# Air-driven multi-finger palletizing gripper for jugs

**Who needs it**
- We are a young company building palletizing cells for small dairies and juice fillers, where people still lift the jugs by hand.
- First heads go to two pilot plants, then ten a year. Pilots will bring changes, so nothing may wait for, or scrap, dedicated tooling.

**The job**
- Pick 24 full jugs of 2.5 kg (60 kg) from eight lanes of three. They stand on a flat belt, 185 mm apart along a lane; lanes are 106.5 mm apart, within 1 mm.
- Set them down as two packs, each four across by three along, at 94 x 150 mm pitch. Facing jugs of the two packs are 132 mm apart.
- Move the load 100 mm along the lanes before release.

**The jug**
- Thin-walled body, 92 x 148 mm. The neck is 35 mm under a 43 mm ring.
- Cap 41 mm across, its top 19 mm above the ring's underside. Centre of mass 135 mm below the ring.

**Duty and safety**
- Carry at up to 0.6 g sideways.
- Close up the packs while the robot moves at up to 0.5 g across the lanes.
- Hold every jug if the air fails. An emergency stop must take the force off the packing and shifting moves.
- Signal when each move has ended.

**What it fits**
- Robot coupling: three 20 mm pins on a triangle, base 312 mm, height 263 mm. Their balls lock under a 26 mm step, 20 mm below the seating face. The robot's half touches only near the pins and stays 3 mm clear elsewhere.
- Dry air at 6 bar from three valves on the robot: two 10 mm hoses for holding and releasing, four 8 mm for the other moves.
- One M12 sensor cable, 24 V, 1 A.

**Limits**
- 1,200 mm across the lanes, 1,050 mm along them, 350 mm high, hoses included.
- 70 kg without jugs.
- Food hall, wiped down daily; any grease food-grade (NSF H1).
- Cylinders with ISO mountings, so a plant fitter can replace them.

# The design

## How to hold a jug

At 0.6 g a jug pushes sideways with 2.5 × 5.9 = 15 N, 135 mm below its ring: a tipping moment of 2.0 Nm.

| Option | At the brief's limits | Verdict |
|---|---|---|
| Suction on the cap | A 35 mm cup at 0.6 bar vacuum pulls 58 N. Less the 25 N weight, it resists 33 × 17.5 mm = 0.6 Nm; tipping about the cap's top is 2.3 Nm | Jug peels off |
| Clamping the bodies | 92 mm bodies at 94 mm pitch leave 2 mm | No room for a jaw |
| Fork underneath | Jugs stand flat on the infeed | No way in |
| Jaws under the neck ring | 4 mm ledge all round | Chosen |

Two acetal jaws close under each ring and hold by form. A bell above fits over the cap and takes the tipping: 2.0 Nm over about 40 mm is 50 N.

## Which lanes move

x runs along the lanes toward the hoses, y across them, z up from the jaws' lips. Spread, the lanes lie at y = ±53.5, 160, 266.5 and 373 mm; packed, at ±66, 160, 254 and 348 mm. The 160 mm lanes never move, so those two fingers bolt to the beams and the other six slide on two 20 mm cross shafts.

| Lane drive | Result |
|---|---|
| A cylinder for each sliding lane | Six cylinders and twelve throttles |
| Scissor linkage | Play adds up over its pins |
| Two cylinders with drag rods | Chosen |

Each cylinder moves an outer finger 25 mm. Its M6 rod takes two more fingers along after 12.5 mm of lost motion. Sleeves set that travel, polyurethane buffers soften it, and the fingers' hubs, with 0.2 mm of play, set the 94 mm pitch.

The rows work alike. Two cylinders pull the front row 70 mm and drag rods take the middle row 35 mm, so 185 mm becomes 150 mm. The row cylinders ride on the rear bar, and two shift cylinders move the whole set 100 mm.

## Jaws that follow both ways

Each lane has two 12 mm stainless spindles, 36 mm apart. A 520 mm key in each turns its three jaws wherever they stand. Every pair of jaws sits astride an acetal carrier, which slides on the spindles and hangs by a T-slot on its row bar, so lane and row pitch change independently. The carrier also ties the spindles together: one alone would bow about 1 mm under three jugs' 45 N.

An upright cylinder pushes a cam down over two lever pins. The tracks slope 24.5° and end in about 4 mm parallel to the stroke. There the pins push square to the cam's travel, so jug loads cannot drive it back and the jaws stay shut without air.

## Force needed and force available

| Axis | Needed | Available at 6 bar |
|---|---|---|
| Shift | about 75 kg × 5.9 = 440 N | 2,356 N out, 1,980 N back |
| Rows | about 47 kg × 5.9 = 280 N | 1,266 N gathering |
| Lanes, each cylinder | 32 kg × 4.9 = 157 N; estimated 482 N with friction | 633 N gathering |
| Jaws, each spindle | 3 × 15 N × 54 mm = 2.4 Nm | 94 N / tan 24.5° × 38 mm = 7.8 Nm |

Friction rules the lanes. Sliding fingers therefore get 91 mm hubs with bushes 77 mm apart, and the hubs and T-slots run in H1 grease.

The shift cylinders stand 864 mm apart, so two racks and 36-tooth pinions on a cross tube keep them in step. If one side jammed, the tube would carry up to 1,178 N × 36 mm = 42 Nm: 62 MPa away from its pin holes, and about 3 mm of lag at the rack.

## Carrying 60 kg out to the sides

The row bars hang on two 16 mm guide rods between front and rear ties. Side plates join the ties to two beams. Packed and shifted, the jugs' centre lies 45 mm ahead of the front beam, which then carries at most 589 × 185/140 / 2 = 389 N of jugs at each end. Alone, the pocketed 60 x 15 mm beam would drop up to 389 × 297³ / (3 × 69,000 × 6,440) = 7.6 mm. A 43 mm high rib on each beam takes that bending: even at its arches it has 30,400 mm⁴, which leaves about 1.6 mm.

## Materials and processes at ten a year

Everything comes from plate, bar or tube, with no mould, die or drilling jig. Lightening pockets have corner radii of 3.5 mm or more, so ordinary end mills cut them.

| Pieces | Material | Process |
|---|---|---|
| Mounting plate, beams, ribs, side plates, ties, fingers, forks, levers, yokes, cylinder mounts and lugs, air and guide blocks | aluminium 6061-T6 | milled, anodised |
| Row bars, eye blocks for the row cylinders | aluminium 6061-T6 | milled, hard anodised |
| Floating joints and spools on the cylinder rods | C45 | turned, zinc plated |
| Hubs, centre stop | aluminium 6061-T6 | turned |
| Cylinder brackets | aluminium 6061-T6 | laser-cut |
| Cross shafts | aluminium 7075-T6 tube | sawn, tapped, hard anodised |
| Guide rods | hardened shaft steel | cut to length, tapped |
| Spindles, keys, stop sleeves | stainless steel 304 | cut from tube and bar; spindles milled |
| Jaws, carriers | acetal | milled, keyways broached |
| Cams, rack pads, guards | acetal | milled |
| Racks, pinions | C45 | racks milled; pinions turned, then hobbed |
| Synchronising shaft | 42CrMo4 tube | cut and drilled |
| Coupling bushes | 42CrMo4 | turned, hardened, ground |
| Parking pins, which guide the head into its rack | 42CrMo4 | turned, zinc plated |

The coupling bushes are hardened because the locking balls bear on their steps. Their flanges sit under the plate, so the head's weight does not hang on their screws.

Bought parts include the 14 cylinders, rod clevises, bushes, buffers, fittings, throttles, hoses, switches and fasteners.

## Air and signals

One drilled block spreads six supply lines. Rows and lanes share the gather and spread lines; each of their eight cylinder ports has its own exhaust throttle, so their speeds are set apart. Hose loops follow the moving lanes and rows. Grip needs a two-coil valve fed ahead of the dump valve; the other two valves vent in their middle position.

Eight reed switches and a pressure switch meet in one box with the M12 plug.

## Building and servicing it

1. Build each lane aside: finger, spindles, jaws, cylinder and cam.
2. Screw shafts and ties to the left side plate, leaving the right side open.
3. Thread on lanes, stops and guide blocks from the right.
4. Add the shift and row drives and slide the bars through the carriers.
5. Fit the synchronising shaft and close the right side.
6. Add beams with their lane cylinders, then ribs, plate and hoses.

A lane comes out only after the right side is opened again. Hubs and T-slots need grease after cleaning.

## Check against the brief

The model doesn't yet have three changes required below: it still has plain round lane cylinders, it lacks the added end switches on the grip and second row cylinders, with the magnetic pistons that the grip cylinders need for them, and its guide rods, racks and pinions are not yet stainless or plated.

- **Ten a year, no dedicated tooling:** met. Holes that simple jigs would place are drilled by coordinates on the mill, which costs some machine time but leaves no jig to wait for or scrap when the pilots bring changes.
- **24 jugs, 60 kg:** to be tested. The guide rods see only 35 Nm / 387 mm³ = 90 MPa, but they sag about 1.8 mm if they carry everything, on top of the beams' 1.6 mm, so set-down height needs a trial.
- **Infeed pitch:** met; 185 mm, and 106.5 mm with 107 mm in the middle, 0.5 mm off where 1 mm is allowed.
- **Packs and shift:** met; 94 x 150 mm, 132 mm between packs, 100 mm.
- **0.6 g carrying:** to be tested. I estimate a lip gives 0.8 mm of its 3.9 mm overlap with the ring.
- **Packing at 0.5 g:** to be tested, and only with greased slides. Dry, the gather may pause above about 0.2 g: if the grease doesn't last from one cleaning to the next, the new lane cylinders need a larger bore.
- **Hold without air:** met by the cam's straight track once the jaws are locked; the cam would have to rise about 4 mm, against its own weight, before jug loads could drive it.
- **Emergency stop:** to be tested with the robot's valves.
- **Signal for each move:** missed for the jaws. Grip pressure is sensed, jaw position is not. One cylinder of each shift and row pair is sensed. An unlocked jaw could drop a jug, so before release every grip cylinder needs end switches that prove its jaws locked or open, and the second row cylinder, which can lag, needs its own. For each end of a move they must be plain reed contacts in series, as the 12-pin plug carries only ten signals. The grip cylinders must also get magnetic pistons, which they lack. Still to be worked out are the fixing of these 18 switches, cable runs that follow the lanes and rows, and the pairing of the lane cylinders' switches, without which the two jaw signals would make eleven.
- **Coupling:** met; 312 x 263 mm, with the 26 mm step 20 mm down. Plate bolt heads stand 0.9 mm above the bushes, clear of where the robot's half touches and within the 3 mm it leaves elsewhere.
- **Air and cable:** met; six hoses, one M12 plug, at most 9 × 0.1 = 0.9 A of 1 A.
- **Size:** met; 1,060 of 1,200 mm over the parking pins, about 920 of 1,050 mm along the lanes and 305 of 350 mm high with hoses.
- **70 kg:** to be weighed. Adding up the pieces gives about 63 kg.
- **Food-grade grease:** met for the hubs and T-slots. The sintered bushes' oil and the cylinders' grease must still be ordered as H1.
- **Daily wiping:** not shown. The bare steel guide rods and the blackened racks and pinions must be wiped dry, and can rust where no cloth reaches; before release they must become stainless or plated.
- **ISO cylinders:** missed for two of 14; the lane cylinders are plain round ones. The row cylinders have ISO mountings, but their 70 mm stroke is made to order, so a spare must go with each head. Before release the lane cylinders must become ISO 21287 compact ones, which are wider and alter the parts around them. At 40 mm bore they are about 54 mm square, while beams and fingers leave 45 mm between them, so the fingers' reliefs, the cylinders' lugs and dogs, and the hoses there have to be worked out anew.

No racks keep the two row cylinders in step. Only matched throttles keep their short guide blocks from cocking, so this is the first thing to watch in the pilots. The lag at which they bind has to be worked out first; if the throttles can't stay within it, the rows need longer blocks or racks of their own.

design.py (build123d, millimetres) builds the pieces and their assembly, and ends with product, the parts list, where each made piece names the folder of its shop programs. Its other words: bodies: what moves as one, the first standing still; joins: how the copies of a body hold; joints: a tree, each at 0 in the pose drawn; stops: copies that meet at the end of a range; loops: pins that close a linkage; couples: gears, screws, belts and cables; followers: pushed along until they touch; cables: drawn only; order: each copy with the way it comes from, and how far; show: about six seconds of the product at work; stands: false if it is held, hung or bolted down; mounted: what a wall, door or bench holds; part_of: the larger machine; carries: the load of its use; yearly: how many are made in a year; spec: the ratings, loads, sizes and flows of such a product; drives: what moves each axis; tools: tool points with their payload. Part 1 of 3:

FILE: design.py
"""Pneumatic multi-finger palletizing gripper: 8 lanes x 3 rows of neck jaws, for two packs of 12 jugs.

x runs along the fingers from their tips to the hose side, y along the cross beams, z up from the jaws' lips.
"""
import math
from functools import cache

from build123d import *

# ---------------------------------------------------------------- mounting plate and coupling
PLATE_Z, PLATE_T, PLATE_HALF, PLATE_REAR = 276, 20, 205, 160
PLATE_SHOULDER, PLATE_PEAK, PLATE_PEAK_HALF = -95, -158, 30
NOTCH_X, NOTCH_HALF, WINDOW_HALF, WINDOW_R = 100, 103, 55, 10
WINDOWS = ((-175, -73), (-31, 175))
PLATE_BOLT_Y = (-193, -59, 59, 193)
PLATE_DATUM = (-50, -191)
COUPLINGS = ((-129, 0), (134, -156), (134, 156))
COUPLING_D, COUPLING_BORE, COUPLING_PROUD, COUPLING_SCREWS = 42, 20, 6, (32, 48)
COUPLING_FLANGE, COUPLING_FLATS, COUPLING_FLANGE_T = 68, 46, 8
LOCK_BORE, LOCK_DEPTH = 26, 14  # the robot's locking balls catch under this step

# ---------------------------------------------------------------- frame
BEAM_L, BEAM_W, BEAM_T, BEAM_X, BEAM_Z, BEAM_BOLT = 1000, 60, 15, 70, 218, 20
BEAM_TOP = BEAM_Z + BEAM_T
RIB_X, RIB_W, RIB_HALF, RIB_NOSE, RIB_SCREW_Y = 77, 22, 447, (11, 17), 425
RIB_ARCH, RIB_ARCHES = 12, ((207, 402), (73, 179))  # hoses pass under the outer arch
SIDE_Y, SIDE_T, FRAME_Z = 480, 20, 66
SIDE_KNEE, SIDE_SADDLE = (186, 173), (28, 168, 190)
TIE_T, TIE_TOP, FRONT_TIE_X, REAR_TIE_X, TIE_SCREW_Z = 15, 108, -408, 193, (76, 97)
TIE_END = REAR_TIE_X + TIE_T
CROSS_D, CROSS_X, CROSS_Z, CROSS_SEAT, CROSS_BORE = 20, 70, 140, 4, 8
GUIDE_D, GUIDE_Y, GUIDE_Z, GUIDE_SEAT = 16, 307, 98, 3
GUIDE_L = REAR_TIE_X + GUIDE_SEAT - FRONT_TIE_X
PARK_X, PARK_Z, PARK_L, PARK_D, PARK_NECK, PARK_THREAD = (-188, -69), 78, 30, 12, 6, 12
PARK_HEAD, TOMMY_D = 9, 3
SLIP, RUN, DOWEL_PRESS = 0.02, 0.03, 0.02  # play of a located fit; a side of a bush; how far a dowel's hole is reamed under size
SHAFT_LEAD = 0.5  # the chamfer on each end of each shaft
DOWEL_D, DOWEL_L, DOWEL_HOLE, DOWEL_SLOT, RIB_DOWEL_Y, TIE_DOWEL_Z = 6, 16, 9.5, 2, 438, sum(TIE_SCREW_Z) / 2  # they locate the frame's joints
SKIN, RIM, POCKET_R = 4, 6, 6.5  # what lightening pockets leave standing, and their corners
PLATE_POCKETS = ((61, 94, 73, 179), (61, 94, 10, 47))
BEAM_POCKETS, RIB_POCKETS = ((-44, 44), (70, 148), (204, 291), (319, 414)), ((8, 49), (69, 183), (203, 415))
FRONT_TIE_POCKETS, REAR_TIE_POCKETS = ((4, 290), (324, 455)), ((45, 195), (219, 290), (324, 363))
BAR_POCKETS, GUIDE_BORE = ((-274, 274), (340, 396)), 7

# ---------------------------------------------------------------- lanes
LANE_PITCH, LANE_INNER, LANE_STEP = 94, 66, 12.5  # closed pitch
LANE_Y = [s * (LANE_INNER + k * LANE_PITCH) for s, ks in ((-1, (3, 2, 1, 0)), (1, (0, 1, 2, 3))) for k in ks]
FIXED_Y, OUTER_Y = LANE_Y[5], LANE_Y[7]
FINGER_T, FINGER_TIP, FINGER_TAIL, FINGER_LOW, FINGER_NOSE = 14, -438, 230, 111, 86
TIP_TOP, BACK_Z, BACK_X, TAIL_TOP, TAIL_X = 135, 175, 106, 146, 172
WASHER_T = 1.6
CREST_HALF, CREST_GAP, CREST_GROOVE, FIXING_X = 56, 1.5, 1.5, 48  # a sliding finger's crest passes under the beams, a fixed one stands in their grooves
RELIEF_X, RELIEF_Z = (53, 118), 173  # under each beam, where a sliding finger passes a pitch cylinder or carries its dog
POCKET_DEPTH, POCKET_RIM, POCKET_X = 5.5, 5, ((-352, -158), (-47, 47), (95, 168))
HUB_L, HUB_D, HUB_SEAT, HUB_PRESS = 53, 30, 28, 0.06
HUB_BUSH = dict(bore=CROSS_D, od=23, length=16.5, flange=30, t=1.5)  # runs in NSF H1 grease, with which the room between a long hub's two bushes is packed
HUB_OVER = HUB_L + 2 * HUB_BUSH["t"]
STOP_PLAY = 0.2  # the cylinders end their strokes just before the stops
HUB_TAIL, LONG_HUB_D, HUB_SHOULDER, HUB_LEAD = LANE_PITCH - HUB_OVER - STOP_PLAY, 27, 4, 2  # a sliding finger's hubs reach to the next finger's
CENTRE_STOP_L, CENTRE_STOP_D = 2 * (LANE_INNER - LANE_STEP - STOP_PLAY) - HUB_OVER, 35
FORK_T, FORK_TOP, FORK_LOW, FORK_CHEEK, FORK_HALF, FORK_BOLT_Z = 18, 128, 43, 11, 27, (100, 117)
FORK_X = (-422, FINGER_TAIL - FORK_T / 2)
SPINDLE_D, SPINDLE_WALL, SPINDLE_Y, SPINDLE_Z = 12, 2, 18, 54
FEATHER, FEATHER_SEAT, FEATHER_X = 3, 1.2, (-360, 160)  # DIN 6880 key steel, under both ears of every jaw over its whole travel
SPINDLE_FRONT, SPINDLE_L, END_PLAY = -439, 680, 0.2
SPINDLE_BUSH = dict(bore=SPINDLE_D, od=14, length=12, flange=20, t=1)
LEVER_T, LEVER_ARM, LEVER_HUB, LEVER_HEAD, CAM_PIN = 10, 38, 20, 13, 6
LEVER_X = FINGER_TAIL + SPINDLE_BUSH["t"] + END_PLAY
KEEPER_D, LEVER_PIN, PINION_PIN = 3, 4, 5  # ISO 8752 spring pins
KEEPER_X = FORK_X[0] - FORK_T / 2 - SPINDLE_BUSH["t"] - END_PLAY - KEEPER_D / 2
GRIP_X, GRIP_ANGLE, SWING_PLAY = 250, 14, 0.2  # the swing of a jaw, and its play in degrees
CAM_T, CAM_TOP, CAM_LOW, CAM_HALF, CAM_FOOT, CAM_GUIDE_Z = 14, 100, 37, 25, 11, 70
CAM_SHOULDER, CAM_DWELL, CAM_BLEND, CAM_PLAY = 80, 6, 8, 0.2  # over the dwell the tracks run along the stroke, and lock the jaws
BRACKET_T, BRACKET_BOLT_X, BRACKET_END, BRACKET_IN, BRACKET_OUT, BRACKET_EYE = 8, (184, 211), 272, 44, 16, (263, 28)
BRACKET_HOLE, BRACKET_HOLE_D = (243, 23), 3.5
NECK_D, CAP_D, CAP_H = 35.2, 41, 19  # a 38 mm jug neck: the seat under its 43 mm ring, its cap, and the height from under the ring
JAW_L, JAW_IN, JAW_OUT, JAW_TOP, JAW_LOW, JAW_NOTCH, JAW_BRIDGE = 48, 9, 14.5, 11, 12, 16, 22
PRONG_W, PRONG_T, LIP_T, LIP_IN = 34, 7, 6, 7
JAW_BORE, JAW_KEYWAY = 12.1, (FEATHER + 0.06, 8)  # keyway: its width, and its floor from the axis
CARRIER_L, CARRIER_HALF, CARRIER_LOW, CARRIER_TOP, CARRIER_STEM, CARRIER_PLAY = 24, 28, 44, 75.5, 20, 0.1
KEY_ROOM, KEY_ROOM_OUT = (5.2, 8.3), 0.95  # where the feather key swings in a carrier: width and floor, and how far outboard
BELL_D, BELL_DEPTH, BELL_ROOF, BELL_LEAD, BELL_PLAY = 50, 12, 4, 3, 0.6  # over the cap
BELL_Z = LIP_T + CAP_H + BELL_PLAY - BELL_DEPTH
DRAG_X, DRAG_Z, DRAG_HOLE = (-18, 32), 200, 8.5
LONG_ROD, SHORT_ROD, ROD_TAIL = 465, 145, 12
NUT_H, NUT_FLANGE, SLEEVE_D, SLEEVE_WALL, BUFFER_BORE, BUFFER_D, BUFFER_T = 6, 14.2, 8, 0.8, 7.8, 14, 4  # a stop on a drag rod: two DIN 6923 nuts, tight on a sleeve that carries two buffers
LANE_SLEEVE = FINGER_T + LANE_STEP + 2 * BUFFER_T

# ---------------------------------------------------------------- rows
ROW_PITCH, ROW_STEP = 185, 35  # open pitch
ROW_X = [-50 + k * ROW_PITCH for k in (-1, 0, 1)]
BAR_W, BAR_T, BAR_Z, BAR_HALF, FRONT_HALF, MIDDLE_HALF = 44, 10, 76, 477, 460, 403
TONGUE_W, TONGUE_H, TONGUE_NECK, TONGUE_HEAD = 14, 10, 8, 5  # an inverted T, on which the carriers slide in NSF H1 grease
BAR_TOP = BAR_Z + BAR_T
BLOCK_W, BLOCK_H, BLOCK_SCREWS = 54, 32, (28, 41)
MIDDLE_SCREW_X = (0, 14)  # clear of the front cross shaft
GUIDE_BUSH = dict(bore=GUIDE_D, od=18, length=15)
ROW_ROD, ROW_ROD_Y, ROW_ROD_Z, ROW_PLAY = 255, 12, 111, 0.1  # the row cylinders end their strokes just before the stops
ROW_SLEEVE = BAR_W + ROW_STEP + 2 * (BUFFER_T + ROW_PLAY)
DRIVE_Y, DRIVE_Z = 432, 100
MOUNT_T, MOUNT_NOTCH = 10, 41
YOKE_T, YOKE_PAD, YOKE_SCREW_Y = 13, 14, 12
YOKE_X = ROW_X[2] - BAR_W / 2
JOINT_D, JOINT_FLATS, JOINT_SOCKET = 26, (22, 12), 27
JOINT_SPIGOT, JOINT_FLOAT, JOINT_END_PLAY, JOINT_WEB, JOINT_WASHER = 13, 0.5, 0.2, 14.5, (24, 2)
CLEVIS_W, CLEVIS_GAP, CLEVIS_PIN, CLEVIS_REACH, CLEVIS_NOSE, CIRCLIP_GROOVE = 24, 12, 12, 48, 14, 11.5  # ISO 8140 and DIN 71752, M12 x 1.25
EYE_T, EYE_W, EYE_TOP, EYE_SCREW_Y = 12, 46, 112, 15
MODULE, TEETH, BACKLASH, SYNC_X, SYNC_D, SYNC_WALL = 2, 36, 0.15, -140, 16, 3
RACK_W, RACK_H, PINION_HUB, PINION_HUB_L, PINION_RECESS = 15, 20, 24, 12, (57, 9)
RACK_CHANNEL = (8, 10)  # lightens a rack from below
RACK_Y = BAR_HALF - RACK_W / 2
RACK_FROM, RACK_TO, RACK_GAPS, RACK_SCREW_X = ROW_X[0] - BAR_W / 2, ROW_X[2] + BAR_W / 2, (-17, 32), 14
PAD_L, PAD_W, PAD_H, PAD_GAP, PAD_SCREW_X, PAD_SINK = 40, 18, 18, 0.1, 11, 7  # carries a rack under its pinion
PAD_Z = BAR_TOP - PAD_GAP - PAD_H / 2
SYNC_BUSH = dict(bore=SYNC_D, od=22, length=16, flange=28, t=3)
COLLAR_D, COLLAR_L = 32, 12
COLLAR_Y = SIDE_Y + SIDE_T + SYNC_BUSH["t"] + END_PLAY
GUARD_R, GUARD_WALL, GUARD_W, GUARD_LOW, GUARD_SCREW = 44, 3.5, 25, 11, (45, -5)
PITCH_X, PITCH_Y, PITCH_Z, PITCH_TILT = 76, 297, 196, 20
LUG_T, LUG_W, LUG_LOW, LUG_SCREW, LUG_SLIT = 16, 48, 20, 19, 2
DOG_X, DOG_TOP, DOG_SLOT, DOG_SCREW_X, DOG_FOOT = (62, 104), 208, 18, (76, 98), 8
SPOOL_D, SPOOL_FLATS, SPOOL_FLANGE, SPOOL_NECK, SPOOL_PLAY = 26, 22, 4, 16, 0.1  # floats in the dog's slot
SPOOL_HUB, SPOOL_HUB_L = 18, 10  # reaches back to the rod's lock nut
SPOOL_L = FINGER_T + 2 * (SPOOL_PLAY + SPOOL_FLANGE)

# ---------------------------------------------------------------- air cylinders (ISO 15552, ISO 6432 and its 40 mm kin) and ports
G18, G14 = (9.73, 0.907), (13.16, 1.337)  # ISO 228 G1/8 and G1/4: major diameter, pitch
SHIFT = dict(bore=50, stroke=100, side=62, body=206, cap=26, square=46.5, screw=8, spigot=40, nose=26, rod=20, reach=37, thread=16, pitch=1.5, end=32, flats=17)
ROWS = dict(bore=40, stroke=2 * ROW_STEP, side=54, body=175, cap=26, square=38, screw=6, spigot=35, nose=21, rod=16, reach=30, thread=12, pitch=1.25, end=24, flats=13)
GRIP = dict(bore=20, stroke=25, tube=22, cap_d=27, cap=16, body=85, nose=20, nose_d=22, nose_pitch=1.5, nut=(27, 8), rod=8, reach=24, thread=8, pitch=1.25, end=20, eye=11)
PITCH = dict(bore=40, stroke=2 * LANE_STEP, tube=41.6, cap_d=41.6, cap=17, body=101, nose=14, nose_d=30, nose_pitch=2, rod=16, reach=22, thread=12, pitch=1.25, end=24)
CAP_RECESS = 7
CAP_THREAD, PLUG_THREAD, SEAL_T = 16, 12, 1.5  # ISO 15552 screw holes, DIN 908 plug, DIN 7603 ring
SHIFT_X = TIE_END + MOUNT_T
JOINT_X = (YOKE_X + YOKE_PAD, SHIFT_X - SHIFT["reach"] - 8)
ROWS_X = YOKE_X - YOKE_T - ROWS["body"]
CLEVIS_X = ROWS_X - ROWS["reach"] - ROWS["stroke"] - 6
GRIP_Z = TAIL_TOP + BRACKET_T
PORT_T, PORT_FOOT, PORT_LOW, PORT_LEDGE, PORT_PITCH = 25, 51, 207, 249, 21
PORT_X, PLATE_TOP = PLATE_REAR + PORT_T, PLATE_Z + PLATE_T
PORT_Y = [(k - 3.5) * PORT_PITCH for k in range(8)]
GALLERY_D = 11.8  # the core of G1/4
GALLERY_X = (PLATE_REAR + PORT_T / 2, PLATE_REAR + PORT_FOOT - PORT_T / 2)
GRIP_LINES, DRIVE_LINES, PITCH_OUTLET_Y, INLET_Y = (286, 267), (238, 217), 66, 14
HANGER_L, HANGER_Y, HANGER_LOW, HANGER_SCREW_Y, PORT_SCREW = 28, (84, 120), 248, 112, (93, 255)
JUNCTION_X, JUNCTION_Y, JUNCTION_T, JUNCTION_PORTS = (86, 152), (428, 478), 25, ((138, 441), (114, 463))
JUNCTION_SCREWS, JUNCTION_Z = ((93, 440), (93, 466)), BEAM_Z - 12.5
BOX_L, BOX_T, BOX_Z, BOX_SCREW_Y, BOX_SCREW_Z, BOX_END_Z, BOX_PITCH, BOX_PLUG_Z = 76, 20, (78, 128), 27, 92, (85, 99), 12, 119
CLIP_T, CLIP_EAR, CLIP_AXIS, CLIP_Y, BEAM_CLIP_X, BEAM_CLIP_Y, BAR_CLIP_Y = 2, 12, 5, (-380, -207, 207, 380), 92, (178, 50), 416
CLIP_Z = BOX_SCREW_Z - CLIP_EAR
REED_L, REED_W, REED_H, REED_IN, BAND_ANGLE, PLUG_L, PRESSURE_L = 26, 6, 4.5, 27, 40, 24, 34

UP, DOWN, REAR, FRONT, LEFT, RIGHT = (0, 0, 1), (0, 0, -1), (1, 0, 0), (-1, 0, 0), (0, -1, 0), (0, 1, 0)
STANDS, HANGS = (Align.CENTER, Align.CENTER, Align.MIN), (Align.CENTER, Align.CENTER, Align.MAX)
SIDES = (-1, 1)
COARSE = {4: 0.7, 5: 0.8, 6: 1, 8: 1.25, 10: 1.5, 12: 1.75}
CLEAR = {4: 4.5, 5: 5.5, 6: 6.6, 8: 9, 10: 11}
ACROSS_FLATS = {5: 8, 6: 10, 8: 13, 10: 16, 12: 18, 16: 24}
SOCKET_HEAD = {4: (7, 3), 5: (8.5, 4), 6: (10, 5), 8: (13, 6), 10: (16, 8)}


# ---------------------------------------------------------------- features
def at(way, points, toward=None):
    """Places whose z points out of the work, as a screw's does; their x points toward."""
    return [Plane(origin=p, x_dir=toward, z_dir=way).location for p in points]


def grid(width, height):
    return [(a * width / 2, b * height / 2) for a in SIDES for b in SIDES]


def outline(corners):
    """A closed outline through (u, v) or (u, v, corner radius)."""
    with BuildSketch() as shape:
        Polygon(*[c[:2] for c in corners], align=None)
        for c in corners:
            if len(c) > 2:
                fillet(shape.vertices().sort_by_distance((*c[:2], 0))[0], c[2])
    return shape.sketch


def mirrored(corners):
    """The corners of one half, and their images across u = 0."""
    return [*corners, *[(-c[0], *c[1:]) for c in reversed(corners)]]


def drill(places, d, depth):
    with Locations(*places):
        Cylinder(d / 2, depth, align=HANGS, mode=Mode.SUBTRACT)


def sink(places, d, mouth):
    """A 90 degree cone from mouth down to d."""
    with Locations(*places):
        Cone(d / 2, mouth / 2, (mouth - d) / 2, align=HANGS, mode=Mode.SUBTRACT)


def seat(places, d, depth, lead=0.5):
    drill(places, d, depth)
    sink(places, d, d + 2 * lead)


def tap(places, d, depth, pitch=None):
    """A blind thread, with its core drilled three pitches on."""
    pitch = pitch or COARSE[d]
    drill(places, d, depth)
    drill(places, round(d - pitch + 0.01, 1), depth + 3 * pitch)


def countersink(places, d, depth):
    drill(places, CLEAR[d], depth)
    sink(places, CLEAR[d], 2.24 * d + 0.2)


def counterbore(places, d, depth, through):
    drill(places, CLEAR[d], through)
    drill(places, SOCKET_HEAD[d][0] + 1.5, depth)


def dowel_holes(places, pressed=False):
    seat(places, DOWEL_D + (-DOWEL_PRESS if pressed else SLIP), DOWEL_HOLE, 0.3)


def dowel_pair(way, hole, slot):
    """A slip hole, and a slot that points to it: two dowels locate in them without binding."""
    dowel_holes(at(way, [hole]))
    with BuildSketch(mode=Mode.PRIVATE) as oval:
        SlotCenterToCenter(DOWEL_SLOT, DOWEL_D + SLIP)
    pocket(Plane(origin=slot, x_dir=Vector(hole) - Vector(slot), z_dir=way), [oval.sketch], -DOWEL_HOLE)


def lead_in(shaft, axis):
    """Chamfers the outer edge at both ends."""
    ends = shaft.faces().filter_by(axis).sort_by(axis)
    chamfer([face.outer_wire().edge() for face in (ends[0], ends[-1])], SHAFT_LEAD)


def both_sides(spans):
    return sorted({span for near, far in spans for span in ((near, far), (-far, -near))})


def oblong(u0, u1, v0, v1, r=POCKET_R):
    return outline([(u0, v0, r), (u1, v0, r), (u1, v1, r), (u0, v1, r)])


def pocket(plane, outlines, depth):
    """Sunk from the plane, along its normal if depth is positive."""
    for shape in outlines:
        extrude(plane * shape, amount=depth, dir=plane.z_dir, mode=Mode.SUBTRACT)


# ---------------------------------------------------------------- frame
def make_mounting_plate():
    half = [(NOTCH_X, NOTCH_HALF, WINDOW_R), (PLATE_REAR, NOTCH_HALF, 2), (PLATE_REAR, PLATE_HALF, 3), (PLATE_SHOULDER, PLATE_HALF, 5), (PLATE_PEAK, PLATE_PEAK_HALF, 40)]
    with BuildPart() as plate:
        with BuildSketch():
            add(outline(half + [(x, -y, r) for x, y, r in reversed(half)]))
            for low, high in WINDOWS:
                with Locations((0, (low + high) / 2)):
                    RectangleRounded(2 * WINDOW_HALF, high - low, WINDOW_R, mode=Mode.SUBTRACT)
        extrude(amount=PLATE_T)
        pocket(Plane.XY, [oblong(*x, *y) for p in PLATE_POCKETS for x in both_sides([p[:2]]) for y in both_sides([p[2:]])], PLATE_T - RIM)
        dowel_pair(DOWN, (RIB_X, 0, 0), (-RIB_X, 0, 0))
        drill(at(UP, [(s * RIB_X, y, PLATE_T) for s in SIDES for y in PLATE_BOLT_Y]), CLEAR[8], PLATE_T)
        drill(at(UP, [(*PLATE_DATUM, PLATE_T)]), 6, PLATE_T)
        seat(at(DOWN, [(x, y, 0) for x, y in COUPLINGS]), COUPLING_D, PLATE_T)
        screws = at(UP, [(x + u, y + v, PLATE_T) for x, y in COUPLINGS for u, v in grid(*COUPLING_SCREWS)])
        drill(screws, CLEAR[6], PLATE_T)
        drill(screws, 11, 6)
        tap(at(DOWN, [(x, s * HANGER_SCREW_Y, 0) for x in hanger_screw_x() for s in SIDES]), 5, 14)
    return plate.part


def make_coupling_bush():
    top = PLATE_T + COUPLING_PROUD
    with BuildPart() as bush:
        Cylinder(COUPLING_FLANGE / 2, COUPLING_FLANGE_T, align=HANGS)
        Box(COUPLING_FLATS, 2 * COUPLING_FLANGE, 2 * COUPLING_FLANGE_T, mode=Mode.INTERSECT)
        Cylinder((COUPLING_D - SLIP) / 2, top, align=STANDS)
        chamfer(bush.edges().group_by(Axis.Z)[-1], 1)
        fillet(bush.edges().filter_by(GeomType.CIRCLE).group_by(Axis.Z)[1].sort_by(SortBy.RADIUS)[0], 0.5)
        seat(at(UP, [(0, 0, top)]), COUPLING_BORE, top + COUPLING_FLANGE_T, 2)
        drill(at(DOWN, [(0, 0, -COUPLING_FLANGE_T)]), LOCK_BORE, LOCK_DEPTH)
        fillet(bush.edges().filter_by(GeomType.CIRCLE).filter_by_position(Axis.Z, 1, top / 2).sort_by(SortBy.RADIUS)[-1], 0.5)
        drill(at(UP, [(u, v, 0) for u, v in grid(*COUPLING_SCREWS)]), 6, COUPLING_FLANGE_T)
    return bush.part


def beam(with_junctions):
    """The rear beam, about its middle; the front one is the same turned half round, less the junction blocks' threads."""
    with BuildPart() as bar:
        Box(BEAM_W, BEAM_L, BEAM_T, align=STANDS)
        pocket(Plane.XY, [oblong(RIM - BEAM_W / 2, BEAM_W / 2 - RIM, *y) for y in both_sides(BEAM_POCKETS)], BEAM_T - SKIN)
        drill(at(UP, [(u, v, BEAM_T) for u, v in grid(2 * BEAM_BOLT, BEAM_L - SIDE_T)]), CLEAR[8], BEAM_T)
        drill(at(UP, [(FIXING_X - BEAM_X, s * FIXED_Y, BEAM_T) for s in SIDES]), CLEAR[8], BEAM_T)
        drill(at(UP, [(RIB_X - BEAM_X, y, BEAM_T) for y in PLATE_BOLT_Y]), 8, BEAM_T)
        drill(at(UP, [(RIB_X - BEAM_X, s * RIB_SCREW_Y, BEAM_T) for s in SIDES]), CLEAR[6], BEAM_T)
        with Locations([(0, s * FIXED_Y, 0) for s in SIDES]):
            Box(BEAM_W, FINGER_T + 0.1, CREST_GROOVE, align=STANDS, mode=Mode.SUBTRACT)
        dowel_pair(DOWN, *[(0, s * (SIDE_Y + SIDE_T / 2), 0) for s in SIDES])
        dowel_pair(UP, *[(RIB_X - BEAM_X, s * RIB_DOWEL_Y, BEAM_T) for s in SIDES])
        tap(at(DOWN, [(PITCH_X + s * LUG_SCREW - BEAM_X, -PITCH_Y - LUG_T / 2, 0) for s in SIDES]), 5, 9.5)
        tap(at(DOWN, [(BEAM_CLIP_X - CLIP_EAR - BEAM_X, -y, 0) for y in BEAM_CLIP_Y]), 4, 9.5)
        if with_junctions:
            drill(at(UP, [(x - BEAM_X, s * y, BEAM_T) for x, y in JUNCTION_SCREWS for s in SIDES]), 5, BEAM_T)
    return bar.part


def make_front_beam():
    return beam(False)


def make_rear_beam():
    return beam(True)


def make_beam_rib():
    high = PLATE_Z - BEAM_TOP
    arches = [c for near, far in reversed(RIB_ARCHES) for c in ((near, 0), (near, RIB_ARCH, 6.5), (far, RIB_ARCH, 6.5), (far, 0))]
    with BuildPart() as rib:
        with BuildSketch(Plane.YZ):
            add(outline(mirrored([*arches, (RIB_HALF, 0), (RIB_HALF, high - RIB_NOSE[1]), (RIB_HALF - RIB_NOSE[0], high)])))
        extrude(amount=RIB_W / 2, both=True)
        pocket(Plane.XY, [oblong(-7, 7, *y) for y in both_sides(RIB_POCKETS)], high - 7)
        drill(at(UP, [(0, y, high) for y in PLATE_BOLT_Y]), CLEAR[8], high)
        tap(at(DOWN, [(0, s * RIB_SCREW_Y, 0) for s in SIDES]), 6, 17)
        dowel_holes(at(DOWN, [(0, s * RIB_DOWEL_Y, 0) for s in SIDES]) + at(UP, [(0, 0, high)]), pressed=True)
    return rib.part


def make_left_side_plate():
    """The inner face lies on y = 0."""
    inner, outer = BEAM_X - BEAM_W / 2, BEAM_X + BEAM_W / 2
    foot, floor, rise = SIDE_SADDLE
    with BuildPart() as plate:
        with BuildSketch(Plane.XZ):
            add(outline([(FRONT_TIE_X, FRAME_Z), (TIE_END, FRAME_Z), (TIE_END, TIE_TOP), (outer, SIDE_KNEE[1], 11), (outer, BEAM_Z), (inner, BEAM_Z), (inner, rise, 11), (foot, floor, 11),
                         (-foot, floor, 11), (-inner, rise, 11), (-inner, BEAM_Z), (-outer, BEAM_Z), (-outer, SIDE_KNEE[0], 11), (FRONT_TIE_X, TIE_TOP)]))
        extrude(amount=SIDE_T)
        low, waist, boss = FRAME_Z + RIM, CROSS_Z - CROSS_D, CROSS_X - CROSS_D
        pocket(Plane.XZ, [oblong(PARK_X[0] + 12, PARK_X[1] - 12, BAR_TOP, waist),
                          outline([(*c, POCKET_R) for c in ((-boss, low), (REAR_TIE_X - RIM, low), (REAR_TIE_X - RIM, TIE_TOP + 5), (outer + 5, floor - RIM), (CROSS_X + CROSS_D, floor - RIM),
                                                            (CROSS_X + CROSS_D, waist), (boss, waist), (boss, floor - RIM), (-boss, floor - RIM))])], SIDE_T - SKIN)
        tap(at(UP, [(s * BEAM_X + u * BEAM_BOLT, -SIDE_T / 2, BEAM_Z) for s in SIDES for u in SIDES]), 8, 17)
        seat(at(RIGHT, [(s * CROSS_X, 0, CROSS_Z) for s in SIDES]), CROSS_D + SLIP, CROSS_SEAT)
        countersink(at(LEFT, [(s * CROSS_X, -SIDE_T, CROSS_Z) for s in SIDES]), 10, SIDE_T)
        seat(at(LEFT, [(SYNC_X, -SIDE_T, CROSS_Z)]), SYNC_BUSH["od"], SIDE_T)
        countersink(at(LEFT, [(x + TIE_T / 2, -SIDE_T, z) for x in (FRONT_TIE_X, REAR_TIE_X) for z in TIE_SCREW_Z]), 5, SIDE_T)
        countersink(at(LEFT, [(SYNC_X + s * GUARD_SCREW[0], -SIDE_T, CROSS_Z + GUARD_SCREW[1]) for s in SIDES]), 4, SIDE_T)
        drill(at(LEFT, [(x, -SIDE_T, PARK_Z) for x in PARK_X]), 8, SIDE_T)
        tap(at(RIGHT, [(SYNC_X + s * PAD_SCREW_X, 0, PAD_Z) for s in SIDES]), 5, 11)
        dowel_holes(at(RIGHT, [(x + TIE_T / 2, 0, TIE_DOWEL_Z) for x in (FRONT_TIE_X, REAR_TIE_X)]))
        dowel_holes(at(UP, [(s * BEAM_X, -SIDE_T / 2, BEAM_Z) for s in SIDES]), pressed=True)
    return plate.part


def make_right_side_plate():
    with BuildPart() as plate:
        add(make_left_side_plate())
        mirror(about=Plane.XZ, mode=Mode.REPLACE)
    return plate.part


def make_parking_pin():
    """Guides the head into its rack, which carries it under the side plates."""
    with BuildPart() as pin:
        with BuildSketch(Plane.XZ):
            add(outline([(0, -PARK_THREAD), (3.2, -PARK_THREAD), (4, 0.8 - PARK_THREAD), (4, -2.5), (3, -2.5), (3, 0), (PARK_D / 2, 0), (PARK_D / 2, 2), (PARK_NECK / 2, 2), (PARK_NECK / 2, PARK_L - PARK_HEAD),
                         (PARK_D / 2, PARK_L - PARK_HEAD), (PARK_D / 2, PARK_L, 4), (0, PARK_L)]))
        revolve(axis=Axis.Z)
        drill(at(REAR, [(PARK_D / 2, 0, PARK_L - PARK_HEAD + TOMMY_D)]), TOMMY_D, PARK_D)
    return pin.part


def tie_features(pockets):
    pocket(Plane.YZ, [oblong(*y, FRAME_Z + RIM, TIE_TOP - RIM) for y in both_sides(pockets)], TIE_T - SKIN)
    for s in SIDES:
        tap(at((0, s, 0), [(TIE_T / 2, s * SIDE_Y, z) for z in TIE_SCREW_Z]), 5, 12)
        dowel_holes(at((0, s, 0), [(TIE_T / 2, s * SIDE_Y, TIE_DOWEL_Z)]), pressed=True)


def make_front_tie():
    with BuildPart() as tie:
        with Locations((TIE_T / 2, 0, FRAME_Z)):
            Box(TIE_T, 2 * SIDE_Y, TIE_TOP - FRAME_Z, align=STANDS)
        seat(at(FRONT, [(0, s * GUIDE_Y, GUIDE_Z) for s in SIDES]), GUIDE_D + SLIP, TIE_T)
        tie_features(FRONT_TIE_POCKETS)
    return tie.part


def make_rear_tie():
    with BuildPart() as tie:
        with BuildSketch(Plane.YZ):
            with Locations((0, (FRAME_Z + TIE_TOP) / 2)):
                Rectangle(2 * SIDE_Y, TIE_TOP - FRAME_Z)
            with Locations([(s * DRIVE_Y, DRIVE_Z + MOUNT_NOTCH / 2) for s in SIDES]):
                SlotCenterToCenter(MOUNT_NOTCH, MOUNT_NOTCH, rotation=90, mode=Mode.SUBTRACT)  # clears the cylinder's spigot
        extrude(amount=TIE_T)
        seat(at(FRONT, [(0, s * GUIDE_Y, GUIDE_Z) for s in SIDES]), GUIDE_D + SLIP, GUIDE_SEAT)
        countersink(at(REAR, [(TIE_T, s * GUIDE_Y, GUIDE_Z) for s in SIDES]), 8, TIE_T)
        drill(at(FRONT, [(0, s * DRIVE_Y + u * SHIFT["square"] / 2, DRIVE_Z - SHIFT["square"] / 2) for s in SIDES for u in SIDES]), CLEAR[8], TIE_T)
        drill(at(FRONT, [(0, y, BOX_SCREW_Z) for y in (-BOX_SCREW_Y, BOX_SCREW_Y, *CLIP_Y)]), 4, TIE_T)
        tie_features(REAR_TIE_POCKETS)
    return tie.part


def make_cylinder_mount():
    """Hooks over the rear tie; the cylinder seats on x = 0, its axis is x."""
    side, deep = SHIFT["side"], MOUNT_T + TIE_T
    with BuildPart() as mount:
        with Locations((-deep / 2, 0, 0)):
            Box(deep, side, side)
        with Locations((-deep + TIE_T / 2, 0, TIE_TOP - DRIVE_Z)):
            Box(TIE_T, side, side, align=HANGS, mode=Mode.SUBTRACT)
        seat(at(REAR, [(0, 0, 0)]), SHIFT["spigot"], deep)
        drill(at(REAR, [(0, u, v) for u, v in grid(SHIFT["square"], SHIFT["square"])]), CLEAR[8], deep)
    return mount.part


def make_cross_shaft():
    half = SIDE_Y + CROSS_SEAT
    with BuildPart() as shaft:
        Cylinder(CROSS_D / 2, 2 * half)
        Cylinder(CROSS_BORE / 2, 2 * half, mode=Mode.SUBTRACT)
        lead_in(shaft, Axis.Z)
        for way in (UP, DOWN):
            tap(at(way, [(0, 0, way[2] * half)]), 10, 22)
    return shaft.part


def make_guide_rod():
    """A hollow linear shaft; its threaded end lies on z = 0."""
    with BuildPart() as rod:
        Cylinder(GUIDE_D / 2, GUIDE_L, align=HANGS)
        lead_in(rod, Axis.Z)
        drill(at(UP, [(0, 0, 0)]), GUIDE_BORE, GUIDE_L)
        drill(at(UP, [(0, 0, 0)]), 8, 16)
    return rod.part


# ---------------------------------------------------------------- lanes
def finger_back(x):
    """Height of the finger's sloping back at x."""
    if x < 0:
        return TIP_TOP + (BACK_Z - TIP_TOP) * min(1, (x - FINGER_TIP) / (-BACK_X - FINGER_TIP))
    return BACK_Z + (TAIL_TOP - BACK_Z) * max(0, (x - BACK_X) / (TAIL_X - BACK_X))


def finger_pockets():
    low = FINGER_LOW + POCKET_RIM
    (x0, x1), (x2, x3), (x4, x5) = POCKET_X
    tops = (((x1, finger_back(x1) - POCKET_RIM), (x0, finger_back(x0) - POCKET_RIM)),
            ((x3, DRAG_Z - 12), (x2, DRAG_Z - 12)),
            ((x5, finger_back(x5) - POCKET_RIM), (BACK_X, BACK_Z - 3 * POCKET_RIM), (x4, BACK_Z - 3 * POCKET_RIM)))
    return [outline([(*c, POCKET_R) for c in ((near, low), (far, low), *top)]) for (near, far), top in zip(POCKET_X, tops)]


def finger_plate(crest):
    front_nose, rear_nose, half = FORK_X[0] + FORK_T / 2 + 1, FINGER_TAIL - FORK_T - 1, FINGER_T / 2
    with BuildPart() as finger:
        with BuildSketch(Plane.XZ):
            add(outline([(FINGER_TIP, FINGER_NOSE), (front_nose, FINGER_NOSE), (front_nose, FINGER_LOW, 6.5), (rear_nose, FINGER_LOW, 6.5), (rear_nose, FINGER_NOSE), (FINGER_TAIL, FINGER_NOSE),
                         (FINGER_TAIL, TAIL_TOP), (TAIL_X, TAIL_TOP, 6.5), (BACK_X, BACK_Z), (CREST_HALF, BACK_Z, 6.5), (CREST_HALF, crest, 2), (-CREST_HALF, crest, 2), (-CREST_HALF, BACK_Z, 6.5),
                         (-BACK_X, BACK_Z), (FINGER_TIP, TIP_TOP)]))
        extrude(amount=half, both=True)
        for s in SIDES:
            pocket(Plane.XZ.offset(s * half), finger_pockets(), -s * POCKET_DEPTH)
        seat(at(LEFT, [(s * CROSS_X, -half, CROSS_Z) for s in SIDES]), HUB_SEAT, FINGER_T)
        drill(at(LEFT, [(SYNC_X, -half, CROSS_Z)]), SYNC_D + 4, FINGER_T)
        drill(at(LEFT, [(x, -half, DRAG_Z) for x in DRAG_X]), DRAG_HOLE, FINGER_T)
        drill(at(LEFT, [(x, -half, z) for x in FORK_X for z in FORK_BOLT_Z]), CLEAR[6], FINGER_T)
        tap(at(UP, [(x, 0, TAIL_TOP) for x in BRACKET_BOLT_X]), 6, 14)
    return finger.part


def make_finger():
    with BuildPart() as finger:
        add(finger_plate(BEAM_Z - CREST_GAP))
        pocket(Plane.XZ.offset(FINGER_T / 2), [oblong(*span, RELIEF_Z, BEAM_TOP) for span in both_sides([RELIEF_X])], -FINGER_T)
        fillet(finger.edges().filter_by(Axis.Y).group_by(Axis.Z)[-1], 2)
        sink(at(RIGHT, [(s * CROSS_X, FINGER_T / 2, CROSS_Z) for s in SIDES]), HUB_SEAT, HUB_SEAT + 1)  # its hubs go in from either side
        tap(at(UP, [(s * x, 0, RELIEF_Z) for s in SIDES for x in DOG_SCREW_X]), 5, 9.5)
    return finger.part


def make_fixed_finger():
    with BuildPart() as finger:
        add(finger_plate(BEAM_Z + CREST_GROOVE))
        tap(at(UP, [(s * FIXING_X, 0, BEAM_Z + CREST_GROOVE) for s in SIDES]), 8, 17)
    return finger.part


def make_hub():
    """Pressed into a finger from -y, up to its shoulder; its axis is z."""
    with BuildPart() as hub:
        Cylinder((HUB_SEAT - 0.4) / 2, HUB_L)
        Cylinder((HUB_SEAT + HUB_PRESS) / 2, FINGER_T)
        with Locations((0, 0, FINGER_T / 2)):
            Cone((HUB_SEAT + HUB_PRESS) / 2, (HUB_SEAT - 0.4) / 2, 1, align=STANDS)  # leads the press fit in
        with Locations((0, 0, -FINGER_T / 2)):
            Cylinder(HUB_D / 2, (HUB_L - FINGER_T) / 2, align=HANGS)
        chamfer(hub.edges().group_by(Axis.Z)[-1], 0.5)
        for way in (UP, DOWN):
            seat(at(way, [(0, 0, way[2] * HUB_L / 2)]), HUB_BUSH["od"], HUB_L)
    return hub.part


def make_long_hub():
    """Pressed into a sliding finger, whose middle lies on z = 0. Its bushes stand far apart, so that the lane doesn't cock; its tail, on +z, sets the closed pitch."""
    length = HUB_L + HUB_TAIL
    with BuildPart() as hub:
        with Locations((0, 0, HUB_TAIL / 2)):
            Cylinder(LONG_HUB_D / 2, length)
        Cylinder((HUB_SEAT + HUB_PRESS) / 2, FINGER_T)
        with Locations((0, 0, FINGER_T / 2)):
            Cone((HUB_SEAT + HUB_PRESS) / 2, LONG_HUB_D / 2, HUB_LEAD, align=STANDS)  # leads the press fit in
        with Locations((0, 0, -FINGER_T / 2)):
            Cylinder(HUB_D / 2, HUB_SHOULDER, align=HANGS)
        lead_in(hub, Axis.Z)
        for way in (UP, DOWN):
            seat(at(way, [(0, 0, (HUB_TAIL + way[2] * length) / 2)]), HUB_BUSH["od"], length)
    return hub.part


def make_centre_stop():
    with BuildPart() as stop:
        Cylinder(CENTRE_STOP_D / 2, CENTRE_STOP_L)
        for way in (UP, DOWN):
            seat(at(way, [(0, 0, way[2] * CENTRE_STOP_L / 2)]), CROSS_D + SLIP, CENTRE_STOP_L)
        drill(at(REAR, [(CENTRE_STOP_D / 2, 0, 0)]), 6, CENTRE_STOP_D / 2)
    return stop.part


def make_fork():
    """Straddles a finger's nose and carries its two spindles."""
    gap, cheek, knee = FINGER_T / 2 + 0.05, FINGER_T / 2 + FORK_CHEEK, 2 * SPINDLE_Z - FORK_LOW
    with BuildPart() as fork:
        with BuildSketch(Plane.YZ):
            add(outline(mirrored([(FORK_HALF, FORK_LOW, 6), (FORK_HALF, knee - 2, 3), (cheek, knee + 7, 7), (cheek, FORK_TOP), (gap, FORK_TOP), (gap, FINGER_NOSE)])))
            with Locations([(s * (gap - 2.2), FINGER_NOSE + 2.2) for s in SIDES]):
                Circle(3.5, mode=Mode.SUBTRACT)  # corner relief
        extrude(amount=FORK_T / 2, both=True)
        seat(at(REAR, [(FORK_T / 2, s * SPINDLE_Y, SPINDLE_Z) for s in SIDES]), SPINDLE_BUSH["od"], FORK_T)
        sink(at(FRONT, [(-FORK_T / 2, s * SPINDLE_Y, SPINDLE_Z) for s in SIDES]), SPINDLE_BUSH["od"], SPINDLE_BUSH["od"] + 1)
        seat(at(REAR, [(FORK_T / 2, 0, CAM_GUIDE_Z)]), CAM_PIN - DOWEL_PRESS, FORK_T, 0.3)  # in the rear fork, a dowel here guides the cam
        drill(at(LEFT, [(0, -cheek, z) for z in FORK_BOLT_Z]), CLEAR[6], cheek)
        drill(at(RIGHT, [(0, cheek, z) for z in FORK_BOLT_Z]), 6, cheek)
    return fork.part


def make_spindle():
    """A tube along x, with the seat of its feather key underneath."""
    with BuildPart() as spindle:
        with BuildSketch(Plane.YZ.offset(SPINDLE_FRONT)):
            Circle(SPINDLE_D / 2)
            Circle(SPINDLE_D / 2 - SPINDLE_WALL, mode=Mode.SUBTRACT)
        extrude(amount=SPINDLE_L)
        lead_in(spindle, Axis.X)
        with BuildSketch(Plane.XY.offset(FEATHER_SEAT - SPINDLE_D / 2)):
            with Locations((sum(FEATHER_X) / 2, 0)):
                SlotCenterToCenter(FEATHER_X[1] - FEATHER_X[0] + 1, FEATHER + SLIP)
        extrude(amount=-FEATHER_SEAT, mode=Mode.SUBTRACT)
        drill(at(RIGHT, [(KEEPER_X, SPINDLE_D / 2, 0)]), KEEPER_D, SPINDLE_D)
        drill(at(RIGHT, [(LEVER_X + LEVER_T / 2, SPINDLE_D / 2, 0)]), LEVER_PIN, SPINDLE_D)
    return spindle.part


def make_feather_key():
    """Bonded into a spindle; it turns the three jaws wherever they stand."""
    with BuildPart() as key:
        with Locations((sum(FEATHER_X) / 2, 0, FEATHER_SEAT - SPINDLE_D / 2)):
            Box(FEATHER_X[1] - FEATHER_X[0], FEATHER, FEATHER, align=HANGS)
    return key.part


def make_lever():
    with BuildPart() as lever:
        with BuildSketch(Plane.YZ):
            Circle(LEVER_HUB / 2)
            with Locations((0, LEVER_ARM)):
                Circle(LEVER_HEAD / 2)
            lean = math.asin((LEVER_HUB - LEVER_HEAD) / 2 / LEVER_ARM)
            Polygon(*mirrored([(d / 2 * math.cos(lean), v + d / 2 * math.sin(lean)) for d, v in ((LEVER_HUB, 0), (LEVER_HEAD, LEVER_ARM))]), align=None)
        extrude(amount=LEVER_T)
        seat(at(FRONT, [(0, 0, 0)]), SPINDLE_D + SLIP, LEVER_T)
        seat(at(REAR, [(LEVER_T, 0, LEVER_ARM)]), CAM_PIN - DOWEL_PRESS, LEVER_T, 0.3)
        drill(at(RIGHT, [(LEVER_T / 2, LEVER_HUB / 2, 0)]), LEVER_PIN, LEVER_HUB)
    return lever.part


def cam_track(s):
    """A lever's pin in the cam, as (y, z): jaws shut, at the end of the dwell, and jaws open."""
    swing, shut = math.radians(GRIP_ANGLE), Vector(s * SPINDLE_Y, SPINDLE_Z + LEVER_ARM)
    return shut, shut - Vector(0, CAM_DWELL), Vector(s * (SPINDLE_Y - LEVER_ARM * math.sin(swing)), SPINDLE_Z + LEVER_ARM * math.cos(swing) - GRIP["stroke"])


def make_cam():
    with BuildPart() as cam:
        with BuildSketch(Plane.YZ):
            add(outline(mirrored([(CAM_FOOT, CAM_LOW, 4), (CAM_HALF, CAM_SHOULDER, 10), (CAM_HALF, CAM_TOP, 2)])))
            for shut, knee, wide in map(cam_track, SIDES):
                with BuildLine(mode=Mode.PRIVATE) as track:
                    FilletPolyline(shut + Vector(0, 1), knee, wide + (wide - knee).normalized(), radius=CAM_BLEND)
                SlotArc(track.wire(), CAM_PIN + CAM_PLAY, mode=Mode.SUBTRACT)
            with Locations((0, CAM_GUIDE_Z - GRIP["stroke"] / 2)):
                SlotCenterToCenter(GRIP["stroke"] + 2, CAM_PIN + 0.1, rotation=90, mode=Mode.SUBTRACT)  # keeps side loads off the piston rod
        extrude(amount=CAM_T / 2, both=True)
        tap(at(UP, [(0, 0, CAM_TOP)]), GRIP["thread"], 17)
    return cam.part


def make_cylinder_bracket():
    """Its wide wing points to +y; turned over, it serves the other four lanes."""
    nose = BRACKET_BOLT_X[0] - 10
    with BuildPart() as bracket:
        with BuildSketch():
            add(outline([(nose, -7, 5), (BRACKET_BOLT_X[1] + 3, -BRACKET_OUT, 20), (BRACKET_END, -BRACKET_OUT, 6), (BRACKET_END, BRACKET_IN, 9), (nose, 7, 5)]))
        extrude(amount=BRACKET_T)
        drill(at(UP, [(x, 0, BRACKET_T) for x in BRACKET_BOLT_X] + [(*BRACKET_EYE, BRACKET_T)]), CLEAR[6], BRACKET_T)
        drill(at(UP, [(*BRACKET_HOLE, BRACKET_T)]), BRACKET_HOLE_D, BRACKET_T)
        drill(at(UP, [(GRIP_X, 0, BRACKET_T)]), GRIP["nose_d"] + 0.5, BRACKET_T)
    return bracket.part


def make_jaw():
    """Slides on a spindle along x, astride a carrier; its lip points to -y, toward its mate."""
    wall, foot = JAW_OUT - PRONG_T, -SPINDLE_Z
    with BuildPart() as jaw:
        with BuildSketch(Plane.XZ.offset(-JAW_OUT)):
            add(outline(mirrored([(PRONG_W / 2, foot, 2), (PRONG_W / 2, -JAW_BRIDGE - 7, 7), (JAW_L / 2, -JAW_BRIDGE, 4), (JAW_L / 2, JAW_TOP, 3)])))
            with Locations((0, JAW_TOP)):
                RectangleRounded(CARRIER_L + 4 * CARRIER_PLAY, 2 * (JAW_TOP + JAW_NOTCH), 3.5, mode=Mode.SUBTRACT)
        extrude(amount=JAW_IN + JAW_OUT)
        with BuildSketch(Plane.YZ):
            Polygon((-JAW_IN, foot), (-LIP_IN, foot), (-LIP_IN, foot + LIP_T), (wall, foot + LIP_T), (wall, -JAW_LOW), (-JAW_IN, -JAW_LOW), align=None)
        extrude(amount=JAW_L, both=True, mode=Mode.SUBTRACT)
        drill(at(DOWN, [(0, -SPINDLE_Y, foot)]), NECK_D, LIP_T)
        for way in (REAR, FRONT):
            seat(at(way, [(way[0] * JAW_L / 2, 0, 0)]), JAW_BORE, JAW_L)
        Box(JAW_L, *JAW_KEYWAY, align=HANGS, mode=Mode.SUBTRACT)
    return jaw.part


def make_carrier():
    """Hangs on a row bar and holds a lane's two spindles together between the ears of their jaws; its bell keeps the jug upright by the cap."""
    roof, neck = BELL_Z + BELL_DEPTH + BELL_ROOF, BAR_Z - TONGUE_H + TONGUE_HEAD
    with BuildPart() as carrier:
        with Locations((0, 0, BELL_Z)):
            Cylinder(BELL_D / 2, roof - BELL_Z, align=STANDS)
        with Locations((0, 0, roof)):
            Box(CARRIER_L, CARRIER_STEM, CARRIER_LOW - roof, align=STANDS)
        with Locations((0, 0, CARRIER_LOW)):
            Box(CARRIER_L, 2 * CARRIER_HALF, CARRIER_TOP - CARRIER_LOW, align=STANDS)
        seat(at(DOWN, [(0, 0, BELL_Z)]), CAP_D + BELL_PLAY, BELL_DEPTH, BELL_LEAD)
        with Locations((0, 0, neck + CARRIER_PLAY)):
            Box(TONGUE_W + 2 * CARRIER_PLAY, 2 * CARRIER_HALF, TONGUE_HEAD + 2 * CARRIER_PLAY, align=HANGS, mode=Mode.SUBTRACT)
            Box(TONGUE_NECK + 1, 2 * CARRIER_HALF, TONGUE_H, align=STANDS, mode=Mode.SUBTRACT)
        for way in (REAR, FRONT):
            seat(at(way, [(way[0] * CARRIER_L / 2, s * SPINDLE_Y, SPINDLE_Z) for s in SIDES]), JAW_BORE, CARRIER_L)
        with Locations([(0, s * (SPINDLE_Y + KEY_ROOM_OUT), SPINDLE_Z) for s in SIDES]):
            Box(CARRIER_L, *KEY_ROOM, align=HANGS, mode=Mode.SUBTRACT)
    return carrier.part


def make_pitch_lug():
    """Hangs from a beam and holds a pitch cylinder by its nose thread, which the screw on the slit side pinches; the cylinder's axis is y."""
    high = BEAM_Z - PITCH_Z
    with BuildPart() as lug:
        with Locations((0, -LUG_T / 2, high)):
            Box(LUG_W, LUG_T, high + LUG_LOW, align=HANGS)
        seat(at(RIGHT, [(0, 0, 0)]), PITCH["nose_d"], LUG_T)
        with Locations((LUG_W / 2, -LUG_T / 2, 0)):
            Box(LUG_W, LUG_T, LUG_SLIT, mode=Mode.SUBTRACT)
        drill(at(UP, [(s * LUG_SCREW, -LUG_T / 2, high) for s in SIDES]), CLEAR[5], high + LUG_LOW)
    return lug.part


def make_pitch_dog():
    """Stands on an outer finger; the pitch spool drops into its slot."""
    low, high, (near, far) = RELIEF_Z - PITCH_Z, DOG_TOP - PITCH_Z, [x - PITCH_X for x in DOG_X]
    with BuildPart() as dog:
        with BuildSketch(Plane.XZ):
            add(outline([(near, low), (far, low), (far, high), (DOG_SLOT / 2 + 1, high), (0, 0), (-DOG_SLOT / 2 - 1, high), (near, high)]))
            SlotCenterPoint((0, high), (0, 0), DOG_SLOT, mode=Mode.SUBTRACT)
        extrude(amount=FINGER_T / 2, both=True)
        counterbore(at(UP, [(x - PITCH_X, 0, high) for x in DOG_SCREW_X]), 5, high - low - DOG_FOOT, high - low)
    return dog.part


def make_pitch_spool():
    """Screws onto a pitch cylinder's rod. It pushes and pulls the dog, and passes no side load to the rod."""
    with BuildPart() as spool:
        Cylinder(SPOOL_NECK / 2, SPOOL_L)
        for s in SIDES:
            with Locations((0, 0, s * (SPOOL_L - SPOOL_FLANGE) / 2)):
                Cylinder(SPOOL_D / 2, SPOOL_FLANGE)
        lead_in(spool, Axis.Z)
        with Locations([(s * SPOOL_FLATS, 0, SPOOL_L / 2) for s in SIDES]):
            Box(SPOOL_FLATS, SPOOL_D, SPOOL_FLANGE, align=HANGS, mode=Mode.SUBTRACT)
        with Locations((0, 0, -SPOOL_L / 2)):
            Cylinder(SPOOL_HUB / 2, SPOOL_HUB_L, align=HANGS)
        chamfer(spool.edges().group_by(Axis.Z)[0], SHAFT_LEAD)
        drill(at(UP, [(0, 0, SPOOL_L / 2)]), PITCH["thread"], SPOOL_L + SPOOL_HUB_L)
    return spool.part


def stop_sleeve(length):
    """Covers a drag rod's thread, and its length sets the stop's travel."""
    with BuildPart() as sleeve:
        Cylinder(SLEEVE_D / 2, length, align=STANDS)
        Cylinder(SLEEVE_D / 2 - SLEEVE_WALL, length, align=STANDS, mode=Mode.SUBTRACT)
    return sleeve.part


def make_lane_sleeve():
    return stop_sleeve(LANE_SLEEVE)


def make_row_sleeve():
    return stop_sleeve(ROW_SLEEVE)

# ---------------------------------------------------------------- rows
def block_screws(row):
    """(x, y) from the middle of a guide block."""
    return [(x, s * BLOCK_SCREWS[1] / 2) for x in MIDDLE_SCREW_X for s in SIDES] if row == 1 else grid(*BLOCK_SCREWS)


def row_bar(half, row):
    """A bar along y; the carriers of its row hang on the tongue."""
    with BuildPart() as bar:
        Box(BAR_W, 2 * half, BAR_T, align=STANDS)
        with BuildSketch() as tongue:
            Rectangle(TONGUE_W, 2 * half)
            chamfer(tongue.vertices(), 2)  # leads it through the carriers
        extrude(amount=-TONGUE_H)
        with Locations([(s * (TONGUE_NECK + TONGUE_W) / 2, 0, 0) for s in SIDES]):
            Box(TONGUE_W, 2 * half, TONGUE_H - TONGUE_HEAD, align=HANGS, mode=Mode.SUBTRACT)
        pocket(Plane.XY, [oblong(*x, *y, 5.5) for x in both_sides([(TONGUE_W / 2 + 0.5, BAR_W / 2 - 2.5)]) for y in both_sides(BAR_POCKETS)], BAR_T - 4)
        drill(at(UP, [(u, s * GUIDE_Y + v, BAR_T) for s in SIDES for u, v in block_screws(row)]), 5, BAR_T + TONGUE_H)
    return bar.part


def make_middle_bar():
    return row_bar(MIDDLE_HALF, 1)


def make_front_bar():
    with BuildPart() as bar:
        add(row_bar(FRONT_HALF, 0))
        drill(at(UP, [((EYE_T - BAR_W) / 2, s * DRIVE_Y + u * EYE_SCREW_Y, BAR_T) for s in SIDES for u in SIDES]), 6, BAR_T)
    return bar.part


def make_rear_bar():
    with BuildPart() as bar:
        add(row_bar(BAR_HALF, 2))
        tap(at(DOWN, [(0, BAR_CLIP_Y + CLIP_EAR, -TONGUE_H)]), 4, 9.5)
        drill(at(UP, [((YOKE_PAD - BAR_W) / 2, s * DRIVE_Y + u * YOKE_SCREW_Y, BAR_T) for s in SIDES for u in SIDES]), CLEAR[6], BAR_T)
        drill(at(UP, [(u * RACK_SCREW_X, s * RACK_Y, BAR_T) for s in SIDES for u in SIDES]), CLEAR[6], BAR_T)
    return bar.part


def guide_block(row):
    with BuildPart() as block:
        with BuildSketch():
            RectangleRounded(BAR_W, BLOCK_W, 4)
        extrude(amount=BLOCK_H)
        for way in (REAR, FRONT):
            seat(at(way, [(way[0] * BAR_W / 2, 0, GUIDE_Z - BAR_TOP)]), GUIDE_BUSH["od"], BAR_W)
        drill(at(REAR, [(BAR_W / 2, s * ROW_ROD_Y, ROW_ROD_Z - BAR_TOP) for s in SIDES]), DRAG_HOLE, BAR_W)
        drill(at(UP, [(u, v, BLOCK_H) for u, v in block_screws(row)]), CLEAR[5], BLOCK_H)
    return block.part


def make_guide_block():
    return guide_block(0)


def make_middle_guide_block():
    return guide_block(1)


def make_yoke():
    """Joins a shift cylinder's rod to the back of a row cylinder, and both to the rear bar, whose front edge lies on x = 0."""
    side, square, low = ROWS["side"], ROWS["square"], BAR_TOP - DRIVE_Z
    with BuildPart() as yoke:
        with Locations((-YOKE_T / 2, 0, 0)):
            Box(YOKE_T, side, side)
        with Locations((YOKE_PAD / 2, 0, low)):
            Box(YOKE_PAD, side, side / 2 - low, align=STANDS)
        seat(at(FRONT, [(-YOKE_T, 0, 0)]), ROWS["spigot"], 4.5)
        corners = [(YOKE_PAD, u, v) for u, v in grid(square, square)]
        drill(at(REAR, corners), CLEAR[6], YOKE_PAD + YOKE_T)
        drill(at(REAR, [c for c in corners if c[2] > 0]), 11, 6.5)
        drill(at(REAR, [c for c in corners if c[2] < 0]), 11, YOKE_PAD + 6.5)
        drill(at(REAR, [(YOKE_PAD, 0, 0)]), JOINT_SPIGOT + 2 * JOINT_FLOAT, YOKE_PAD + YOKE_T)
        drill(at(FRONT, [(-YOKE_T, 0, 0)]), JOINT_WASHER[0] + 2 * JOINT_FLOAT, YOKE_T + YOKE_PAD - JOINT_WEB)
        tap(at(DOWN, [(YOKE_PAD / 2, s * YOKE_SCREW_Y, low) for s in SIDES]), 6, 12)
    return yoke.part


def make_floating_joint():
    """Screws onto a shift cylinder's rod. Its spigot goes down from z = 0 and floats in the yoke, behind a washer."""
    length, (across, deep) = JOINT_X[1] - JOINT_X[0], JOINT_FLATS
    with BuildPart() as joint:
        Cylinder(JOINT_D / 2, length, align=STANDS)
        Cylinder(JOINT_SPIGOT / 2, JOINT_WEB + JOINT_END_PLAY, align=HANGS)
        chamfer(joint.edges().group_by(Axis.Z)[0] + joint.edges().group_by(Axis.Z)[-1], 0.5)
        with Locations([(s * across, 0, length) for s in SIDES]):
            Box(across, JOINT_D, deep, align=HANGS, mode=Mode.SUBTRACT)
        tap(at(UP, [(0, 0, length)]), SHIFT["thread"], JOINT_SOCKET, SHIFT["pitch"])
        drill(at(UP, [(0, 0, length)]), 8, 2 * length)
    return joint.part


def make_eye_block():
    """Stands on the front bar; the clevis pin's axis is y."""
    back, low, high = ROW_X[0] - BAR_W / 2 - (CLEVIS_X - CLEVIS_REACH), BAR_TOP - DRIVE_Z, EYE_TOP - DRIVE_Z
    tongue, face = CLEVIS_GAP / 2 - 0.1, back + EYE_T
    with BuildPart() as block:
        with BuildSketch(Plane.XY.offset(low)):
            add(outline([(back, -EYE_W / 2), (face, -EYE_W / 2), (face, -tongue), (12, -tongue), (12, tongue), (face, tongue), (face, EYE_W / 2), (back, EYE_W / 2)]))
        extrude(amount=high - low)
        seat(at(RIGHT, [(0, tongue, 0)]), CLEVIS_PIN + 0.1, 2 * tongue, 0.3)
        drill(at(UP, [(back + EYE_T / 2, s * EYE_SCREW_Y, high) for s in SIDES]), CLEAR[6], high - low)
    return block.part


def rack_gap_x(k):
    return SYNC_X + k * math.pi * MODULE


def make_rack():
    """Teeth up; a gap lies under the pinion's axis."""
    pitch_line, slope = RACK_H - MODULE, math.tan(math.radians(20))
    half = (math.pi * MODULE / 2 + BACKLASH) / 2
    with BuildPart() as rack:
        with BuildSketch(Plane.XZ):
            with Locations(((RACK_FROM + RACK_TO) / 2, RACK_H / 2)):
                Rectangle(RACK_TO - RACK_FROM, RACK_H)
            with Locations([(rack_gap_x(k), pitch_line) for k in range(*RACK_GAPS)]):
                Polygon(*mirrored([(half - 1.25 * MODULE * slope, -1.25 * MODULE), (half + 2 * MODULE * slope, 2 * MODULE)]), align=None, mode=Mode.SUBTRACT)
        extrude(amount=RACK_W / 2, both=True)
        wide, deep = RACK_CHANNEL
        pocket(Plane.XY, [oblong(RACK_FROM + RIM, RACK_TO - BAR_W - RIM, -wide / 2, wide / 2, 3.5)], deep)
        tap(at(DOWN, [(ROW_X[2] + s * RACK_SCREW_X, 0, 0) for s in SIDES]), 6, 12)
    return rack.part
